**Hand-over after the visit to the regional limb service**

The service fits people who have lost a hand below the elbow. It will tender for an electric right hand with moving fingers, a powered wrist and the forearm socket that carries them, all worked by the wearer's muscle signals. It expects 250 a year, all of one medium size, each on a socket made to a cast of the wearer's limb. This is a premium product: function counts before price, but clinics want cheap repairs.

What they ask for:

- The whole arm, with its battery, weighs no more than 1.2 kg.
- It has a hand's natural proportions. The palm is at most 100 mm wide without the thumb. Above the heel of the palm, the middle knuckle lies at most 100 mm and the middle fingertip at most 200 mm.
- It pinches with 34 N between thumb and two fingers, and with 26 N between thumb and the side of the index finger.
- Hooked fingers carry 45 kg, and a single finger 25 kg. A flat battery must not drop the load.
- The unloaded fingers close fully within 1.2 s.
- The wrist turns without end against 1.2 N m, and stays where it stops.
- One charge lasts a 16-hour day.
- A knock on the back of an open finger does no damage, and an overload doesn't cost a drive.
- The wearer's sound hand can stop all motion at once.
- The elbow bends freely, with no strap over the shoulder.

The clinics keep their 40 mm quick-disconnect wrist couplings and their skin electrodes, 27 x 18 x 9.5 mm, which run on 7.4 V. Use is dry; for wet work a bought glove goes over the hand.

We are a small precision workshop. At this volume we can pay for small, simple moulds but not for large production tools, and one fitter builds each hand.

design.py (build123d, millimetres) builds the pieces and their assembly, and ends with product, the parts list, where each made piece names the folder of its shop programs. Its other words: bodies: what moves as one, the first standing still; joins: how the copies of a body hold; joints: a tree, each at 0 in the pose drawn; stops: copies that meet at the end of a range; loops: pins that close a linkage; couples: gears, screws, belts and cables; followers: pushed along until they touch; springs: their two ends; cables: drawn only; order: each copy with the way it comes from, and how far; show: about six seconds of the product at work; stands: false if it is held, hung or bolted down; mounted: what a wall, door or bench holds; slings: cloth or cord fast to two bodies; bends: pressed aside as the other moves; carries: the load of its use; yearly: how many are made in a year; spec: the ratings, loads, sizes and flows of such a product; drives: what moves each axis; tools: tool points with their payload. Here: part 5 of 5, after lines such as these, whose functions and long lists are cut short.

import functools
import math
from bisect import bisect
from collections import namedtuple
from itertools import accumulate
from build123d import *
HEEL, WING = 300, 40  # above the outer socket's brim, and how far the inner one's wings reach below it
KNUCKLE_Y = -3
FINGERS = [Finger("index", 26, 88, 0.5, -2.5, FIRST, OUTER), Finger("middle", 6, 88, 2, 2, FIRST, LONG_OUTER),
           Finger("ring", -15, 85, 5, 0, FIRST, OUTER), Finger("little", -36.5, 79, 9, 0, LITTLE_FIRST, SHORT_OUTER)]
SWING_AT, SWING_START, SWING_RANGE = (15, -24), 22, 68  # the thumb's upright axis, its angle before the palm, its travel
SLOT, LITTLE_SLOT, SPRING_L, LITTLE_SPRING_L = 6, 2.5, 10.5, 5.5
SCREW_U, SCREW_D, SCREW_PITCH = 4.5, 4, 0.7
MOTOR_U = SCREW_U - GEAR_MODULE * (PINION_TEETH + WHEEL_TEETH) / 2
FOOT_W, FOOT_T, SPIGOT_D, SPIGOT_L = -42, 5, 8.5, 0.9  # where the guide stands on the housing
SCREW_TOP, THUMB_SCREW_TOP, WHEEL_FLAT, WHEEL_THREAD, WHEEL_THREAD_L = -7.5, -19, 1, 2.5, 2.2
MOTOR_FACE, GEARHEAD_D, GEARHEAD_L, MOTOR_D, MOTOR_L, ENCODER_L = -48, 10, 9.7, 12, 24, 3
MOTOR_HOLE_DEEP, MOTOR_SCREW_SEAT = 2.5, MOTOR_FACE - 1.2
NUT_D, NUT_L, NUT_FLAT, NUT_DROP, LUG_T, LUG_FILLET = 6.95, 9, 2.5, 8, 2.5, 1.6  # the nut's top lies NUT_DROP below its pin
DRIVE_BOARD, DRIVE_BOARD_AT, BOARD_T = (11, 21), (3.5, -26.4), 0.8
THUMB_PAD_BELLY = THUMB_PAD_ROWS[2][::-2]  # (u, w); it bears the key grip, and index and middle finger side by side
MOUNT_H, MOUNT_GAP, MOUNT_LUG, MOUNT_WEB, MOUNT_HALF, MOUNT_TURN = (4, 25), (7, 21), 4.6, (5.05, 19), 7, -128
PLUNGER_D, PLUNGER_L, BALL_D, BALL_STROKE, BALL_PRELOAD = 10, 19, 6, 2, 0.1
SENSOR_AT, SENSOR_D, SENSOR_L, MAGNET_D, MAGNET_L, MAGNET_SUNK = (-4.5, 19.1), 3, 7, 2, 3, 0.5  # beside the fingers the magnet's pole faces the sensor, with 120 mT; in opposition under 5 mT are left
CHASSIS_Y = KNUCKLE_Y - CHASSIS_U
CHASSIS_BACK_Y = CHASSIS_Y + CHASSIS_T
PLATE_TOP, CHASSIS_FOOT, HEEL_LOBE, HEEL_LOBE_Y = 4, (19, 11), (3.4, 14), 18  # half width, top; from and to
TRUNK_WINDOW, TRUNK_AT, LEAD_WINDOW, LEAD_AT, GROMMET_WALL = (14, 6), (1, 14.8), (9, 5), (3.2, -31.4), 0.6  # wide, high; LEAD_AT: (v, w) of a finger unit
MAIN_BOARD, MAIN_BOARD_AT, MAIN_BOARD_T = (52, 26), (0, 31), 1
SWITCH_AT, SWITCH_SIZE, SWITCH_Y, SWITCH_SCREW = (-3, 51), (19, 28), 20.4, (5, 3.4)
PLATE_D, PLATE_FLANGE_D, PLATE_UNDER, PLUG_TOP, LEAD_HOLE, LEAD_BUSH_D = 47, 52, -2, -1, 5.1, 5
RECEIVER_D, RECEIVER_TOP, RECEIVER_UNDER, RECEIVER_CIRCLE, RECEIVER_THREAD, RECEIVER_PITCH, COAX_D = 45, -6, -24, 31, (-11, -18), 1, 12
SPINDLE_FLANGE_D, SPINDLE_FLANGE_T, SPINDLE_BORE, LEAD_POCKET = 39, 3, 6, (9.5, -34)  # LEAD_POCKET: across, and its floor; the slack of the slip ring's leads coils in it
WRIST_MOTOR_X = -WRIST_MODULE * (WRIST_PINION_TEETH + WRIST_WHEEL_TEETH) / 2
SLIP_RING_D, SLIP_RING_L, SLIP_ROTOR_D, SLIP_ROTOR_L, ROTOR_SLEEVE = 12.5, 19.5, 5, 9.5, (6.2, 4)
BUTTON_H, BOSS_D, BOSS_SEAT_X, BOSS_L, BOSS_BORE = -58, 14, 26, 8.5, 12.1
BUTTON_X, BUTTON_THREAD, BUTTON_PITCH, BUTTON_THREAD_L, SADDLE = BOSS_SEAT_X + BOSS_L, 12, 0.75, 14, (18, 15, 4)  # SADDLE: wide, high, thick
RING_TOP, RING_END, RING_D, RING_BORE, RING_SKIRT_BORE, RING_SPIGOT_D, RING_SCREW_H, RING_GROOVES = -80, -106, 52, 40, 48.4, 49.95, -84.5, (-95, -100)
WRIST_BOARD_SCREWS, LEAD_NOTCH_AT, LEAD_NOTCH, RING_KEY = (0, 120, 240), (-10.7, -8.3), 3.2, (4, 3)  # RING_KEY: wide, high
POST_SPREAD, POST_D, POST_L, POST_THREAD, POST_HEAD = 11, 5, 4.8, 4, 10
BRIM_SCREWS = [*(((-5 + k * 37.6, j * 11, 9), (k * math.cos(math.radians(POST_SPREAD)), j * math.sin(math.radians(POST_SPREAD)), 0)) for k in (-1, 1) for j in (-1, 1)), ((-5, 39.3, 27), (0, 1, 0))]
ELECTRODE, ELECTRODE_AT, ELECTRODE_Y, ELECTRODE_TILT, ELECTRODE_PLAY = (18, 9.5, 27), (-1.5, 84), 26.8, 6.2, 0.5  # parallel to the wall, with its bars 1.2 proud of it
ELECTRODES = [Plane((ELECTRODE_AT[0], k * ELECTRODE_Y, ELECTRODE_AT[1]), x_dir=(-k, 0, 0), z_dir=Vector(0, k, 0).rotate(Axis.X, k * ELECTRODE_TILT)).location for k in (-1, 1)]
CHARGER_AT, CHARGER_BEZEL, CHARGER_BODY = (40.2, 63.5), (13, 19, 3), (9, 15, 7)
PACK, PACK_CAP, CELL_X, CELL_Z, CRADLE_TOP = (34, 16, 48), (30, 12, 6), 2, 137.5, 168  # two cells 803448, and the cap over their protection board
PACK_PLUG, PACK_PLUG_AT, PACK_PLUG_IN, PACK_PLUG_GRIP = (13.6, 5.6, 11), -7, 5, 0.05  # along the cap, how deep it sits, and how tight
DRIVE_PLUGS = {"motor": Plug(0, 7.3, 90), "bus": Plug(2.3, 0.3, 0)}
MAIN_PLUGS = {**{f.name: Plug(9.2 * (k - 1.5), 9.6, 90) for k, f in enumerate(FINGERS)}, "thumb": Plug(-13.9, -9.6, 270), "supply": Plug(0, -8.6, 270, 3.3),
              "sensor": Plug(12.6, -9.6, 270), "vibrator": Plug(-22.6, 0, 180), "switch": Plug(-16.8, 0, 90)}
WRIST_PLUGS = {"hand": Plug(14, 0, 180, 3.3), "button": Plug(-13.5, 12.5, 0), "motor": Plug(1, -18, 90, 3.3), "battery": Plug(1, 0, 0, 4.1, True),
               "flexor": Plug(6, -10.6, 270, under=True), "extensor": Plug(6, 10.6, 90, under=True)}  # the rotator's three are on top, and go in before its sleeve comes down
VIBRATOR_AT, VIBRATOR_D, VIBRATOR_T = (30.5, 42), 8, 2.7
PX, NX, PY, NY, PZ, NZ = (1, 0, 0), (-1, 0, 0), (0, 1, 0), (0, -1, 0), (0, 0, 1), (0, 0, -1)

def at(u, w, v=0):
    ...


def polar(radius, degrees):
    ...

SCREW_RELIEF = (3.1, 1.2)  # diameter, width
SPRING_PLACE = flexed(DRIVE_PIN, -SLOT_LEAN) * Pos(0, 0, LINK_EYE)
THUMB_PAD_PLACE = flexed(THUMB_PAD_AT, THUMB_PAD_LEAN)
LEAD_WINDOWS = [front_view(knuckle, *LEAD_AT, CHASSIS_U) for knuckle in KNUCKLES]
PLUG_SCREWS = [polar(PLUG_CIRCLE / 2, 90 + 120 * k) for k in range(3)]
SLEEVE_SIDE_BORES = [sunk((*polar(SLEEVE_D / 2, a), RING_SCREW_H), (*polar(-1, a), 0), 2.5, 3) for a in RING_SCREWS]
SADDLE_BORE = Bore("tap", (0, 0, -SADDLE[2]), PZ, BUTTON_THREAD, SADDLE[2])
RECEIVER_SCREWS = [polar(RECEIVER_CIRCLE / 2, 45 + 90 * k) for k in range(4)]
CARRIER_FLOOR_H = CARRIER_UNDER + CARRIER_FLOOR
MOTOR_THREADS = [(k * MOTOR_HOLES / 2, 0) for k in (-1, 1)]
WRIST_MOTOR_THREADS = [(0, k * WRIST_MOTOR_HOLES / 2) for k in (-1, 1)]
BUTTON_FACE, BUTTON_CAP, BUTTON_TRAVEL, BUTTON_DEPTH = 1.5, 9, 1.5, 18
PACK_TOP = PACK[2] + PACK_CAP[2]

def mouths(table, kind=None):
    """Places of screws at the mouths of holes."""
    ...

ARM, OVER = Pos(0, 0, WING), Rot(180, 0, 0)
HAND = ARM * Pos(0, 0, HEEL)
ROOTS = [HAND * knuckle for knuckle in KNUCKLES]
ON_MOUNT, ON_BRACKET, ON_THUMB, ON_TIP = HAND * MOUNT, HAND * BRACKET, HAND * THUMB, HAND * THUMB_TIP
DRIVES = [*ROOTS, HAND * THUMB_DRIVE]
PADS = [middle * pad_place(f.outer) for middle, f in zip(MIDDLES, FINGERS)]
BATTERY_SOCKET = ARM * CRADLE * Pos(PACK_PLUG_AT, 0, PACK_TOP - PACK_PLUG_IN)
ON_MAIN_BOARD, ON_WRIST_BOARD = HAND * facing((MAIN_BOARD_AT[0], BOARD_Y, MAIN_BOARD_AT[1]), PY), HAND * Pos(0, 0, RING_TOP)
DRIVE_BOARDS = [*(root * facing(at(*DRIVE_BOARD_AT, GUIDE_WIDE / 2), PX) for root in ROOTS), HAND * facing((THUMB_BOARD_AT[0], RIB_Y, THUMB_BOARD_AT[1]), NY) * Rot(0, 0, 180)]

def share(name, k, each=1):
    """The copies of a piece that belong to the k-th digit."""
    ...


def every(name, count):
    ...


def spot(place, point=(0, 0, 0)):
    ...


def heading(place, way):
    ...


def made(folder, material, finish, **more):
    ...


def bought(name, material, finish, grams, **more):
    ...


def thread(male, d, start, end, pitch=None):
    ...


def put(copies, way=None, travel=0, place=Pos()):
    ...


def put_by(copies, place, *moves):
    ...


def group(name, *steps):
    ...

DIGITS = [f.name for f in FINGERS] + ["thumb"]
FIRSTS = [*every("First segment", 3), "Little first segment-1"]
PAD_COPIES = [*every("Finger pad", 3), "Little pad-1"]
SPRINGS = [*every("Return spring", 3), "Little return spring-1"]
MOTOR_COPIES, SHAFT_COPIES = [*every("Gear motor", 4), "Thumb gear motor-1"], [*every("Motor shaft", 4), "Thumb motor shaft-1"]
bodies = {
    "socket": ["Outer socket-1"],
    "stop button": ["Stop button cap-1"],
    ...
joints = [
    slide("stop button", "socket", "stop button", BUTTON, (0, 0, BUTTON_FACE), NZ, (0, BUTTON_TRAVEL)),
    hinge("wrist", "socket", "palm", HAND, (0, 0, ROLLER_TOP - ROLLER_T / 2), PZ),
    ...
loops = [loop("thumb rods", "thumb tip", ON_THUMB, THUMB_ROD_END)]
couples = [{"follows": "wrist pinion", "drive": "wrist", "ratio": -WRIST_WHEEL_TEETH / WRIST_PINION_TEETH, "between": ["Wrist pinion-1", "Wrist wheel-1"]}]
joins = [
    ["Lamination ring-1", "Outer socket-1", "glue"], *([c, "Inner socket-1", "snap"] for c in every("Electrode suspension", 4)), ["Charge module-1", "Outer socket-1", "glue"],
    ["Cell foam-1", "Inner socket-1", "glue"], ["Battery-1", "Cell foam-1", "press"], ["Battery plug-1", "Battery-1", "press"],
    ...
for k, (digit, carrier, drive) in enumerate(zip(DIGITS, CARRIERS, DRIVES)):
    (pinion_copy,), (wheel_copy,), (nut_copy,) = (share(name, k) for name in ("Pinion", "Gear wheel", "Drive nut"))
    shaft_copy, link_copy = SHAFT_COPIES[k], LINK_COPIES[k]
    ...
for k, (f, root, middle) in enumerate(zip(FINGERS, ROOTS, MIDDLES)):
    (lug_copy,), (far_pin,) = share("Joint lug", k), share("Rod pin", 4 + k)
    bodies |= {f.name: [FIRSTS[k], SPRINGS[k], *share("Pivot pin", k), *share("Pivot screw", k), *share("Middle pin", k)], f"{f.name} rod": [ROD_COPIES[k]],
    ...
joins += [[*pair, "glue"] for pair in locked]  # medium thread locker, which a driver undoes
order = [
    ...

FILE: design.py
    group("wrist drive", put("Motor carrier-1"), put(every("Bridge dowel", 2), PZ, 8), put(["Wrist motor-1", "Wrist motor shaft-1"], NZ, 14), put(every("Wrist motor screw", 2), PZ, 16), put("Wrist pinion-1", PZ, 10),
          put(["Slip ring-1", "Slip ring rotor-1"], NZ, 16), put(every("Slip ring screw", 2), NZ, 20), put("Rotor sleeve-1", PZ, 6), put("@bridge", PZ, 8)),
    group("rotator", put("Wrist sleeve-1"), put(["Wrist bearing outer ring-1", "Wrist bearing inner ring-1"], NZ, 62), put("@output", PZ, 26),
          put("Wrist wheel-1", NZ, 55), put(every("Wrist wheel screw", 3), NZ, 60), put("@wrist drive", NZ, 56), put(every("Carrier screw", 3), NZ, 60),
          put("Coaxial plug-1", PZ, 24),  # soldered to the rotor's leads, which stand out of the receiver; a turn coils them into the spindle
          put(every("Coaxial plug screw", 2), PZ, 24), put("Button nut-1", NZ, 42), put("Button boss-1", PX, 6), put(["Stop button-1", "Stop button cap-1"], PX, 26)),

    group("liner", put("Inner socket-1"), *(put(share("Electrode", k) + share("Electrode suspension", k, 2), PZ, 12, place) for k, place in enumerate(ELECTRODES)), put("Cell foam-1", PZ, 35)),
    put("Outer socket-1"), put("Lamination ring-1", PZ, 20), put("Charge module-1", PX, 12), put("@liner", NZ, 195),
    *(step for k, (_, out) in enumerate(BRIM_SCREWS) for step in (put_by(*share("Brim post", k), ARM, Vector(out) * -16, (0, 0, -2 * WING)), put(share("Brim screw", k), out, 8))),
    put("Battery-1", PZ, 85), put("Battery plug-1", PZ, 8), put("Wrist board-1", PZ, 6), put(every("Wrist board screw", 3), PZ, 8), put("@rotator", PZ, 50),
    *(put(c, place.z_axis.direction, 10) for c, place in zip(every("Sleeve screw", 3), mouths(SLEEVE_SIDE_BORES))), put("@hand", PZ, 22),
]


def via(body, place, point, way):
    return [body, spot(place, point), heading(place, Vector(way).normalized())]


def at_plug(body, board, plug, thickness, sense, rise=0.8):
    """The end of a cable in its plug. sense: 1 where the cable starts, -1 where it ends."""
    way = Vector(*polar(1, plug.way))
    return via(body, board, Vector(plug.x, plug.y, -rise if plug.under else thickness + rise) + way * plug.mouth, way * sense)


def main_plug(name, sense=1):
    return at_plug("palm", ON_MAIN_BOARD, MAIN_PLUGS[name], MAIN_BOARD_T, sense)


def wrist_plug(name, rise=0.8):
    return at_plug("socket", ON_WRIST_BOARD, WRIST_PLUGS[name], MAIN_BOARD_T, -1, rise)


def drive_plug(k, name):
    return at_plug("palm", DRIVE_BOARDS[k], DRIVE_PLUGS[name], BOARD_T, -1)


def in_socket(point, way):
    return via("socket", ARM, point, way)


def in_wrist(point, way):
    return via("socket", HAND, point, way)


def in_palm(point, way):
    return via("palm", HAND, point, way)


def cable(d, colour, *through):
    return {"d": d, "finish": f"{colour} plastic", "through": list(through)}


def coiled_lead(turn):
    """One of the rotor's leads, wound once round the spindle's pocket."""
    low, high, r = CARRIER_FLOOR_H + SLIP_ROTOR_L, RECEIVER_UNDER - 1, LEAD_POCKET[0] / 2 - 1
    coil = [in_palm((*polar(r, turn + 90 * k), LEAD_POCKET[1] + 0.8 + 1.6 * k), (*polar(1, turn + 90 * k + 90), 0.3)) for k in range(1, 5)]
    return [in_palm((*polar(1.7, turn), low), PZ), in_palm((*polar(2.2, turn), LEAD_POCKET[1]), PZ), *coil, in_palm((*polar(2.6, turn + 90), high), PZ)]


def trunk_lead(k):
    """One of eight, which pass the cable bush as a bundle and fan out to their plug."""
    (x, y), fan = polar(1.35, 180 + (-1) ** k * (k + 0.5) * 22.5), k - 3.5
    body, mouth, way = main_plug("supply", -1)
    return [in_palm((x, y, PLUG_TOP - 3.2), PZ), in_palm((x, y, CHASSIS_FOOT[1] - 1), PZ), in_palm((1.1 * fan, CHASSIS_Y - 1, TRUNK_AT[1]), PY), in_palm((1.15 * fan, CHASSIS_BACK_Y - 0.5, TRUNK_AT[1]), PY),
            [body, [mouth[0] + 1.5 * fan, *mouth[1:]], way]]


def pack_lead(along, gap, end):
    """One of four from the battery's plug to the charge module, with a loop by which the plug is lifted out of the ring."""
    top = CELL_Z + PACK_TOP - PACK_PLUG_IN + PACK_PLUG[2]
    return [via("socket", BATTERY_SOCKET, (along, 0, PACK_PLUG[2]), PZ), in_socket((CELL_X + 6, PACK_PLUG_AT + along, top + 6), PX), in_socket((CELL_X + 12, PACK_PLUG_AT + along, top - 2), NZ),
            in_socket((16.5 + gap, -8, 160), (0, 0.2, -1)), in_socket((17 + gap, 1, 153), PY), in_socket((17 + gap, 9, 165), PZ), in_socket((18 + gap, 1, 178), NY),
            in_socket((23 + gap, -7, 163), (0.2, 0, -1)), in_socket((29 + gap, -3, 135), (0.1, 0, -1)), in_socket((CHARGER_TOP[0] + end[0], end[1], CHARGER_TOP[1]), NZ)]


CELL_TOP, CHARGER_TOP = CELL_Z + PACK_TOP, (CHARGER_AT[0] - 5, CHARGER_AT[1] + CHARGER_BODY[1] / 2)
SENSOR_END = (SENSOR_AT[0], -MOUNT_WEB[0] - 0.2 - SENSOR_L, SENSOR_AT[1])
cables = [
    # The pack's plus, minus, mid-point and thermistor
    *(cable(d, colour, *pack_lead(*places)) for d, colour, *places in ((1.5, "red", 4.5, -1.6, (-0.8, -1.4)), (1.5, "black", -0.5, -0.1, (0.8, -1.4)),
                                                                       (0.8, "white", -3.5, 1.05, (0, -3)), (0.8, "yellow", -5, 1.85, (0.9, -3)))),
    # The leads to the wrist board's under side have a loop each, so that it is plugged before it is laid down
    cable(2.6, "red", in_socket((CHARGER_TOP[0], 2.2, CHARGER_TOP[1]), PZ), in_socket((31, 3, 135), (-0.15, 0, 1)), in_socket((21, 3, CELL_TOP), (-0.2, 0.3, 1)),
          in_wrist((7, 13, -98), (-1, 0, 0.2)), in_wrist((-4, 1, -95), (0, -1, 0.15)), in_wrist((8, -11, -92), (1, 0, 0.2)), in_wrist((16, -4, -86), (-0.1, 1, 0.6)), wrist_plug("battery", 1.3)),
    *(cable(1, "grey", via("socket", ARM * place, (0, ELECTRODE[2] / 2, ELECTRODE[1] - 0.7), PY), in_socket((2, k * 28, 150), (0, -k * 0.2, 1)),
            in_socket((-6, k * 22, 172), PZ), in_socket((10, k * 20, 184), (0.5, 0, 1)), in_wrist((-6, k * 18, -102), PZ), in_wrist((6, k * 17.4, -86), PZ), wrist_plug(name))
      for k, place, name in zip((-1, 1), ELECTRODES, ("flexor", "extensor"))),
    # Those to its top are long enough to be plugged while the rotator is held 50 mm higher
    cable(2, "grey", in_wrist((WRIST_MOTOR_X + 4, -7, -117), (0.3, -0.6, 0.7)), in_wrist((-10, -9.6, -102), PZ), in_wrist((*LEAD_NOTCH_AT, RING_TOP), PZ), in_wrist((-4.5, -4, -71.5), (1, 0.4, 0)),
          wrist_plug("motor", 1)),
    *(cable(0.9, "black", in_wrist((BUTTON_X - BUTTON_DEPTH - 3, k * 2.5, BUTTON_H - 1.1), NZ), in_wrist((15, k - 9, -66), NY), in_wrist((8, k / 2 - 17, k / 2 - 62), (-1, 0, 0.3)),
            in_wrist((5 + k / 2, -10, -67), (0.7, 1, -0.3)), in_wrist((9 + k / 2, 6, -68), PY), in_wrist((-3, 13 + k / 2, -74), (-1, 0, -0.5)), wrist_plug("button")) for k in (-1, 1)),
    cable(3.2, "black", in_wrist((0, 0, CARRIER_FLOOR_H - SLIP_RING_L), (0, 0.7, -1)), in_wrist((1, 10, -74), (0.3, 1, 0)), in_wrist((12, 16, -72), (1, -0.2, 0.1)), in_wrist((20, 2, -71), NY),
          in_wrist((10, -14, -72), NX), in_wrist((0, -7, -74), (0, 1, -0.2)), wrist_plug("hand", 1.6)),
    *(cable(0.8, "black", *coiled_lead(30 * k)) for k in range(12)),
    *(cable(1, "black", *trunk_lead(k)) for k in range(8)),
    *(cable(1.5, "grey", main_plug(f.name), *[in_palm((-4, 16, 48), PZ)] * (f.name == "ring"), in_palm((x + 2.8, CHASSIS_BACK_Y - 0.5, h), NY),
            via("palm", ROOTS[k], at(MOTOR_U, -29.5, MOTOR_D / 2 + 1), at(1, 0.4)), drive_plug(k, "bus")) for k, (f, (x, h)) in enumerate(zip(FINGERS, LEAD_WINDOWS))),
    cable(1.5, "grey", main_plug("thumb"), in_palm((9.5, 16.6, TRUNK_AT[1]), NX), in_palm((6, CHASSIS_BACK_Y, TRUNK_AT[1]), NY), in_palm((6, CHASSIS_Y - 2, TRUNK_AT[1]), NY),
          drive_plug(4, "bus")),
    *(cable(0.65, "orange", via("palm", root, at(-2.9, -12.9, 4.6), at(0.6, 0, 0.8)), via("palm", root, at(1, -13.2, 6.5), at(1, 0)), drive_plug(k, "motor")) for k, root in enumerate(ROOTS)),
    # The thumb's motor lead has a slack loop inside the boot
    cable(0.65, "orange", via("thumb", DRIVES[4], at(MOTOR_U - 3.2, -12.9, 4.6), at(-0.6, 0, 0.8)), via("thumb", ON_THUMB, at(9.5, 7, 10), at(-0.6, -1)), via("thumb", ON_THUMB, at(7.5, 1, 10), at(0.4, -1)),
          via("thumb bracket", ON_BRACKET, at(0, 32, 6), at(1, -0.6)),
          in_palm((17, -11, 25), (0, 1, -1)), in_palm((18, -6, 14), NZ), in_palm((17.6, -2.6, 5.2), PY), drive_plug(4, "motor")),
    cable(0.8, "grey", via("palm", ON_MOUNT, SENSOR_END, NY), via("palm", ON_MOUNT, (SENSOR_AT[0], -MOUNT_WEB[1], SENSOR_AT[1]), NY), in_palm((-5, 2, 17), (0, 1, -0.4)),
          in_palm((-3.4, CHASSIS_Y + 2, 13.4), PY), in_palm((-8.5, 16, 14), NX), main_plug("sensor", -1)),
    cable(0.3, "orange", in_palm((SWITCH_AT[0], SWITCH_Y, SWITCH_AT[1]), NY), in_palm((SWITCH_AT[0], 17.8, SWITCH_AT[1] - 3), NZ), in_palm((9, 17.8, 41), (1, 0, -0.4)), main_plug("switch", -1)),
    cable(0.6, "red", in_palm((VIBRATOR_AT[0], CHASSIS_BACK_Y + 1.2, VIBRATOR_AT[1] - VIBRATOR_D / 2), NZ), main_plug("vibrator", -1)),
]

GEAR_MOTOR, THUMB_GEAR_MOTOR = (f"coreless planetary gear motor 12 mm, 7.4 V, 17000 rpm, {ratio}:1, 9.8 mNm stall, with Hall encoder" for ratio in (4, 6.6))
WRIST_GEAR_MOTOR = "coreless planetary gear motor 16 mm, 7.4 V, 11000 rpm, 231:1, ball bearings for 80 N radial, 0.6 Nm, 0.9 Nm peak, with spring-applied brake 2.5 mNm and two-channel Hall encoder"
THRUST_BEARING, ROLLER_BEARING = "thrust ball bearing F3-8M, 3 x 8 x 3.5", "crossed roller bearing 20 x 36 x 8, split outer ring, 3.1 kN"
SLIP_RING, QUICK_WRIST = "capsule slip ring 12.5 mm with flange, 12 ways, 2 A a way", "quick-disconnect prosthetic wrist, 40 mm"
PUSH_BUTTON, BALL_PLUNGER = "panel push button 12 mm, latching, flush, 2 A", "ball plunger M10 x 19, slot, stainless steel, strong spring, 57 to 104 N"
MYOELECTRODE = "myoelectrode with amplifier and elastic suspension, 27 x 18 x 9.5, 7.4 V"
HARD_ALLOY, ALLOY, STAINLESS, BRASS = "aluminium 7075-T6", "aluminium 6061-T6", "stainless steel 303", "brass C360"
GEAR_STEEL = "case-hardening steel 16MnCr5"  # its flanks bear 790 MPa at the rated torque: they are case-hardened, and greased
BLACK_NYLON, BLACK_ALLOY, BLACK_SHELL = "black plastic", "black paint", "gloss black paint"
HOOK_LOAD, FINGER_LOAD, HOOK_ARM = 440, 245, 24  # newtons: 45 kg in a hook grip, and 25 kg on a single finger; their lever

product = {
    "name": "Multi-grip myoelectric hand with wrist rotator and forearm socket",
    "yearly": 250,
    "pieces": {
        "Outer socket": made("outer_socket", "PA12", BLACK_NYLON),
        "Inner socket": made("inner_socket", "PA12", "light grey plastic"),
        "Lamination ring": made("lamination_ring", ALLOY, "aluminium"),
        "Wrist sleeve": made("wrist_sleeve", ALLOY, BLACK_ALLOY),
        "Button boss": made("button_boss", ALLOY, BLACK_ALLOY),
        "Button nut": made("button_nut", ALLOY, "aluminium", threads=[thread(False, BUTTON_THREAD, SADDLE_BORE.at, (0, 0, 0))]),
        "Motor carrier": made("motor_carrier", ALLOY, "aluminium"),
        "Pinion bridge": made("pinion_bridge", ALLOY, "aluminium"),
        "Wrist pinion": made("wrist_pinion", GEAR_STEEL, "blackened steel"),
        "Wrist wheel": made("wrist_wheel", GEAR_STEEL, "blackened steel"),
        "Spindle": made("spindle", HARD_ALLOY, "aluminium"),
        "Wrist collar": made("wrist_collar", "PA12", BLACK_SHELL),
        "Wrist plate": made("wrist_plate", ALLOY, "aluminium"),
        "Wrist board": made("wrist_board", "FR4", "green plastic"),
        "Main board": made("main_board", "FR4", "green plastic"),
        "Drive board": made("drive_board", "FR4", "green plastic"),
        "Chassis": made("chassis", HARD_ALLOY, "aluminium"),
        "Gear case": made("gear_case", "PA12", BLACK_NYLON),
        "Palm cover": made("palm_cover", "PA12", BLACK_SHELL),
        "Back cover": made("back_cover", "PA12", BLACK_SHELL),
        "Drive housing": made("drive_housing", HARD_ALLOY, "aluminium"),
        "Screw bush": made("screw_bush", "phosphor bronze", "bronze"),
        "Pinion": made("pinion", STAINLESS, "stainless steel"),
        "Gear wheel": made("gear_wheel", BRASS, "brass"),
        "Wheel washer": made("wheel_washer", STAINLESS, "stainless steel"),
        "Lead screw": made("lead_screw", STAINLESS, "stainless steel", threads=[thread(True, SCREW_D, (0, 0, FOOT_W + SCREW_RELIEF[1]), (0, 0, SCREW_TOP))]),
        "Thumb lead screw": made("thumb_lead_screw", STAINLESS, "stainless steel", threads=[thread(True, SCREW_D, (0, 0, FOOT_W + SCREW_RELIEF[1]), (0, 0, THUMB_SCREW_TOP))]),
        "Drive nut": made("drive_nut", "phosphor bronze", "bronze", threads=[thread(False, SCREW_D, (0, 0, -NUT_L), (0, 0, 0))]),
        "Clevis link": made("clevis_link", BRASS, "brass"),
        "Thumb link": made("thumb_link", BRASS, "brass"),
        "Knuckle block": made("knuckle_block", HARD_ALLOY, "aluminium"),
        "First segment": made("first_segment", "PA12", BLACK_SHELL),
        "Little first segment": made("little_first_segment", "PA12", BLACK_SHELL),
        "Return spring": made("return_spring", "stainless steel 304", "stainless steel"),
        "Little return spring": made("little_return_spring", "stainless steel 304", "stainless steel"),
        "Pivot pin": made("pivot_pin", "stainless steel 420", "stainless steel"),
        "Middle pin": made("middle_pin", STAINLESS, "stainless steel"),
        "Rod": made("rod", "stainless steel 304", "blackened steel"),
        "Little rod": made("little_rod", "stainless steel 304", "blackened steel"),
        "Joint lug": made("joint_lug", HARD_ALLOY, BLACK_ALLOY),
        "Outer segment": made("outer_segment", "PA12", BLACK_SHELL),
        "Long outer segment": made("long_outer_segment", "PA12", BLACK_SHELL),
        "Short outer segment": made("short_outer_segment", "PA12", BLACK_SHELL),
        "Finger pad": made("finger_pad", "rubber NBR", "black rubber"),
        "Little pad": made("little_pad", "rubber NBR", "black rubber"),
        "Thumb mount": made("thumb_mount", HARD_ALLOY, "aluminium"),
        "Thumb bracket": made("thumb_bracket", HARD_ALLOY, "aluminium"),
        "Detent plate": made("detent_plate", "tool steel O1", "blackened steel"),
        "Swing pin": made("swing_pin", STAINLESS, "stainless steel"),
        "Thumb frame": made("thumb_frame", HARD_ALLOY, "aluminium"),
        "Thumb segment": made("thumb_segment", "PA12", BLACK_SHELL),
        "Thumb rod": made("thumb_rod", "stainless steel 304", "blackened steel"),
        "Thumb rod pin": made("thumb_rod_pin", STAINLESS, "stainless steel"),
        "Thumb tip": made("thumb_tip", "PA12", BLACK_SHELL),
        "Thumb pad": made("thumb_pad", "rubber NBR", "black rubber"),
        "Thumb boot": made("thumb_boot", "rubber CR", "black rubber"),
        **{name: bought(unit, "steel", "stainless steel", 20.7, threads=[thread(False, 1.6, (x, y, 0), (x, y, MOTOR_HOLE_DEEP)) for x, y in MOTOR_THREADS])
           for name, unit in (("Gear motor", GEAR_MOTOR), ("Thumb gear motor", THUMB_GEAR_MOTOR))},
        **{name: bought(unit, "steel", "ground steel", 0.3) for name, unit in (("Motor shaft", GEAR_MOTOR), ("Thumb motor shaft", THUMB_GEAR_MOTOR))},
        "Thrust bearing": bought(THRUST_BEARING, "bearing steel", "ground steel", 0.4),
        "Thrust shaft washer": bought(THRUST_BEARING, "bearing steel", "ground steel", 0.3),
        "Wrist motor": bought(WRIST_GEAR_MOTOR, "steel", "stainless steel", 70, threads=[thread(False, 2, (x, y, 0), (x, y, 4)) for x, y in WRIST_MOTOR_THREADS]),
        "Wrist motor shaft": bought(WRIST_GEAR_MOTOR, "steel", "ground steel", 1.4),
        "Wrist bearing outer ring": bought(ROLLER_BEARING, "bearing steel", "ground steel", 23.6),
        "Wrist bearing inner ring": bought(ROLLER_BEARING, "bearing steel", "ground steel", 16.4),
        "Slip ring": bought(SLIP_RING, "ABS", "black plastic", 6),
        "Slip ring rotor": bought(SLIP_RING, "ABS", "black plastic", 1),
        "Rotor sleeve": bought("rubber sleeve 5 x 6.2 x 4", "rubber", "black rubber", 0.05),
        "Wrist plug": bought(QUICK_WRIST + ", hand side, with coaxial socket", "stainless steel", "stainless steel", 55, threads=[thread(False, 2.5, (x, y, PLUG_TOP), (x, y, PLUG_TOP - 6)) for x, y in PLUG_SCREWS]),
        "Wrist receiver": bought(QUICK_WRIST + ", arm side", "aluminium", "aluminium", 30, threads=[thread(True, RECEIVER_D, (0, 0, RECEIVER_THREAD[0]), (0, 0, RECEIVER_THREAD[1]), RECEIVER_PITCH),
                                                                                                    *(thread(False, 2.5, (x, y, RECEIVER_UNDER), (x, y, RECEIVER_UNDER + 3.6)) for x, y in RECEIVER_SCREWS)]),
        "Coaxial plug": bought("coaxial plug for a quick-disconnect wrist, with flange, 4 ways, 8 A", "brass", "brass", 10),
        "Stop button": bought(PUSH_BUTTON, "aluminium", BLACK_ALLOY, 5, threads=[thread(True, BUTTON_THREAD, (0, 0, 0), (0, 0, -BUTTON_THREAD_L))]),
        "Stop button cap": bought(PUSH_BUTTON, "aluminium", BLACK_ALLOY, 0.8),
        "Ball plunger": bought(BALL_PLUNGER, "stainless steel", "stainless steel", 8.9, threads=[thread(True, PLUNGER_D, (0, 0, -PLUNGER_L), (0, 0, 0))]),
        "Plunger ball": bought(BALL_PLUNGER, "hardened steel", "hardened steel", 0.88),
        "Thumb position sensor": bought("linear Hall sensor in a 3 mm barrel, 3.3 V, with leads", "brass", "nickel", 0.4),
        "Programme switch": bought("membrane switch, one key, 19 x 28, self-adhesive", "PET", "dark grey plastic", 0.8),
        "Vibrator": bought("coin vibration motor 8 x 2.7, 3 V, 80 mA", "steel", "nickel", 0.7),
        "Electrode": bought(MYOELECTRODE, "ABS", "grey plastic", 4.5),
        "Electrode suspension": bought(MYOELECTRODE, "rubber", "grey rubber", 0.2),
        "Battery": bought("lithium polymer battery pack, 2 cells in series, 7.4 V, 1.3 Ah, 8 A, with protection board, balance tap, thermistor and keyed socket", "aluminium", "blue plastic", 58),
        "Battery plug": bought("keyed plug, 2 power and 2 signal ways, 15 A", "PA6", "yellow plastic", 1.5),
        "Cell foam": bought("self-adhesive foam tape 2 mm", "foam", "black foam", 0.8),
        "Charge module": bought("charge socket with slide switch and 2-cell charge control, with balancing and thermistor cut-off, 8.4 V, 8 A", "ABS", "black plastic", 4),
        "Grommet": bought("oval cable grommet 9 x 5, for 3 mm plate", "rubber", "black rubber", 0.07),
        "Long grommet": bought("oval cable grommet 14 x 6, for 3 mm plate", "rubber", "black rubber", 0.09),
        "Boot band": bought("low-profile band clamp 3 x 0.5 with buckle, black oxide", "stainless steel", "blackened steel", 0.9, flexible=True),
        "Cable bush": bought("rubber cable sleeve 4 x 5 x 5", "rubber", "black rubber", 0.04),
        **{name: bought("wrapped composite bush 3 x 4.5 x 3", "steel", "bronze", 0.2) for name in ("Bush", "Pinion bush")},
        "Swing bush": bought("wrapped composite bush 4 x 5.5 x 4", "steel", "bronze", 0.34),
        "Brim post": bought("binding post M4 x 4.8, barrel 5, head 10", "stainless steel", "stainless steel", 0.8, threads=[thread(False, POST_THREAD, (0, 0, 0), (0, 0, -POST_L))]),
        "Brim screw": bought("binding screw M4 x 4, head 10", "stainless steel", "stainless steel", 1, threads=[thread(True, POST_THREAD, (0, 0, 0), (0, 0, -4))]),
        "Insert": {"bought": "INSERT M2x3"},
        "Magnet": {"bought": "MAGNET 2x3"},
        "Tail screw": {"bought": "ISO10642 M2.5x8", "material": "stainless steel A4-80", "finish": "stainless steel"},
        "Housing screw": {"bought": "ISO4762 M2x10", "material": "stainless steel A4-80", "finish": "stainless steel"},
        **{name: {"bought": size, "material": "stainless steel", "finish": "stainless steel"} for size, names in {
            "ISO4762 M1.6x3": ["Motor screw"], "ISO4762 M3x8": ["Mount screw"], "ISO7380 M3x16": ["Carrier screw"],
            "ISO10642 M2x6": ["Wrist motor screw", "Pivot screw", "Thumb screw"], "ISO10642 M2x8": ["Coaxial plug screw"], "ISO10642 M2x10": ["Back cover screw"], "ISO10642 M2x14": ["Cover screw"], "ISO4026 M2x3": ["Swing pin screw"],
            "ISO10642 M2.5x6": ["Sleeve screw", "Receiver screw"], "ISO10642 M2.5x10": ["Plug screw"], "ISO10642 M2.5x16": ["Wrist wheel screw"], "ISO10642 M3x12": ["Chassis screw"],
            "ISO7045 M1.6x3": ["Thumb rod screw"], "ISO7045 M1.6x6": ["Side screw"], "ISO7045 M2x5": ["Wrist board screw", "Main board screw", "Slip ring screw"], "TAPPING 1.7x8": ["Pad screw"], "ISO4032 M2.5": ["Wheel nut"],
            "ISO2338 2.5x6": ["Nut pin", "Mount dowel", "Bridge dowel"], "ISO2338 2.5x8": ["Rod pin", "Wrist wheel dowel"], "ISO2338 2.5x14": ["Drive pin", "Thumb anchor pin"],
            "ISO2338 3x14": ["Thumb base pin"]}.items() for name in names},
    },
    "bodies": bodies,
    "joins": joins,
    "joints": joints,
    "loops": loops,
    "couples": couples,
    "stops": [{"joint": "thumb swing", "at": angle, "between": ["Thumb bracket-1", "Thumb mount-1"]} for angle in (0, SWING_RANGE)],
    "followers": [{"joint": "detent ball", "between": ["Plunger ball-1", "Detent plate-1"], "toward": -1}],
    "slings": [["Thumb boot-1", "palm", "thumb"]],
    # The boot's back is drawn over the bracket's nose and the round head of its rod pin, which bulge it as the thumb swings
    "bends": [["Thumb boot-1", c] for c in ("Thumb bracket-1", "Thumb rod pin-1")],
    # A motor gives 2.6 mNm for good and 8.3 mNm at its bridge's limit: 55 mNm at the screw, 198 N at a friction of 0.08, and 175 N after the nut's guide.
    # A grip is closed on the peak, and then held without current by the screw, but only while its friction stays above about 0.055 (lead angle 3.6 degrees, friction angle 5.3 at 0.08).
    # A knuckle's peak is that of the tripod grip; it is 1.5 N m wide open and 2.9 N m nearly closed
    # In that grip the ends of index and middle pad press on the thumb's, side by side.
    # The thumb's gearhead of 6.6:1 gives 290 N at the nut and 2.95 N m or more at its joint, which holds a key grip of 26 N anywhere on its pad.
    # The wrist's teeth bear 128 N at its rated torque, 170 N at the peak and 236 N on the brake; 44% of it falls on the gearhead, the rest on the pinion's bush.
    # The wrist's peak is 0.73 N m at its gearhead. Without current its brake holds 2.5 N m at the wrist, and slips above that; the gearhead then sees about 104 N for a moment, above its rated 80.
    "drives": [*({"joint": digit, "by": [MOTOR_COPIES[k], SHAFT_COPIES[k]], "brake": False,
                  **({"rated": 0.65, "peak": 2.1, "speed": 96} if k < 4 else {"rated": 0.9, "peak": 2.95, "speed": 73})} for k, digit in enumerate(DIGITS)),
               {"joint": "wrist", "by": ["Wrist motor-1", "Wrist motor shaft-1"], "rated": 1.35, "peak": 1.8, "speed": 100, "brake": True}],
    "springs": [{"copy": SPRINGS[k], "from": [f"{f.name} link", spot(root * SPRING_PLACE)], "to": [f.name, spot(root * SPRING_PLACE, (0, 0, SPRING_L if k < 3 else LITTLE_SPRING_L))]}
                for k, (f, root) in enumerate(zip(FINGERS, ROOTS))],
    "tools": [*({"on": pad, "at": spot(place, at(3.5, 12)), "payload_kg": 1.7} for pad, place in zip(PAD_COPIES, PADS)),
              {"on": "Thumb pad-1", "at": spot(ON_TIP * THUMB_PAD_PLACE, at(*THUMB_PAD_BELLY)), "payload_kg": 2.7}],  # 34 N in tripod grip, shared by two fingers; 26 N in key grip
    # Supply: a protected pack of two lithium polymer cells in series, 7.4 V, 1.3 Ah, 8 A. One keyed plug takes its plus and minus (0.5 mm2), mid-point and thermistor to the charge module,
    # which balances the cells and charges only from 0 to 45 C. From its slide switch a two-core lead of 0.5 mm2 goes to the 8 A fuse on the wrist board.
    # Drive rail, 7.4 V, 8 A: through the wrist board's MOSFET, whose gate the stop button holds; on through slip ring (five leads a pole) and coaxial plug, and by three leads of 0.2 mm2 a pole to the main board.
    # The main board measures it, and warns by sounder and vibrator at 6.8 V; from 6.4 V the hand only opens.
    # Logic rails, 3.3 V, 250 mA: a regulator on each board.
    # Five digit motors (2.4 A at stall) with Hall encoders: a DRV8213, which measures the current and holds it to 1.96 A, and a controller on each drive board; a flat five-core motor lead,
    # and a four-core bus lead behind a 2 A fuse on the main board. Five close together on 1.3 A each, and are then tightened two at a time.
    # Wrist motor (1.5 A at stall) with two-channel encoder and brake (0.1 A, on without current): a DRV8213 set to 0.83 A, a MOSFET and the controller of the wrist board; an eight-core motor lead.
    # At most 5 x 1.3 A + 0.93 A for the wrist + 0.25 A for logic and vibrator = 7.7 A.
    # Two electrodes, behind a 50 mA fuse: inputs of the wrist board, which passes "open" and "close" on to the hand. Stop button: the wrist board, by a lead of its own.
    # Thumb position sensor, programme switch and vibrator: the main board, a lead each. The digits' lead screws lock themselves only above a friction of about 0.055.
    "cables": cables,
    "order": order,
    "show": [{"move": {"index": 48, "middle": 80, "ring": 80, "little": 78}, "seconds": 0.9}, {"move": {"thumb": 22}, "seconds": 0.4},  # key grip
             {"move": {"index": 0, "middle": 0, "ring": 0, "little": 0, "thumb": -14}, "seconds": 0.9},
             {"move": {"thumb swing": SWING_RANGE, "wrist": 60}, "seconds": 0.8},
             {"move": {"index": 38.2, "middle": 33.8, "ring": 70, "little": 75, "thumb": 6}, "seconds": 0.9},  # tripod grip
             {"move": {"wrist": -45}, "seconds": 1.2}, {"move": {"index": 0, "middle": 0, "ring": 0, "little": 0, "thumb": 0, "wrist": 0}, "seconds": 0.8},
             {"move": {"thumb swing": 0}, "seconds": 0.5}],
    "stands": False,
    "mounted": ["Inner socket-1"],
    "carries": [{"on": FIRSTS, "newtons": HOOK_LOAD, "way": [0, 0, 1]}],  # the pull of a hook grip; its moment is among the loads below
    "spec": {"grams": 1200, "volts": 7.4, "run_hours": 16,
             # In a hook grip the fingers are closed and the handle lies before the knuckles: its moment on each drive, and on the chassis
             "loads": [*({"joint": f.name, "newton_metres": round(FINGER_LOAD * HOOK_ARM / 1000, 1)} for f in FINGERS),
                       {"on": "Chassis-1", "newtons": HOOK_LOAD, "way": [0, 0, 1], "at": spot(HAND, (-5, KNUCKLE_Y - HOOK_ARM, 80))}]},
}
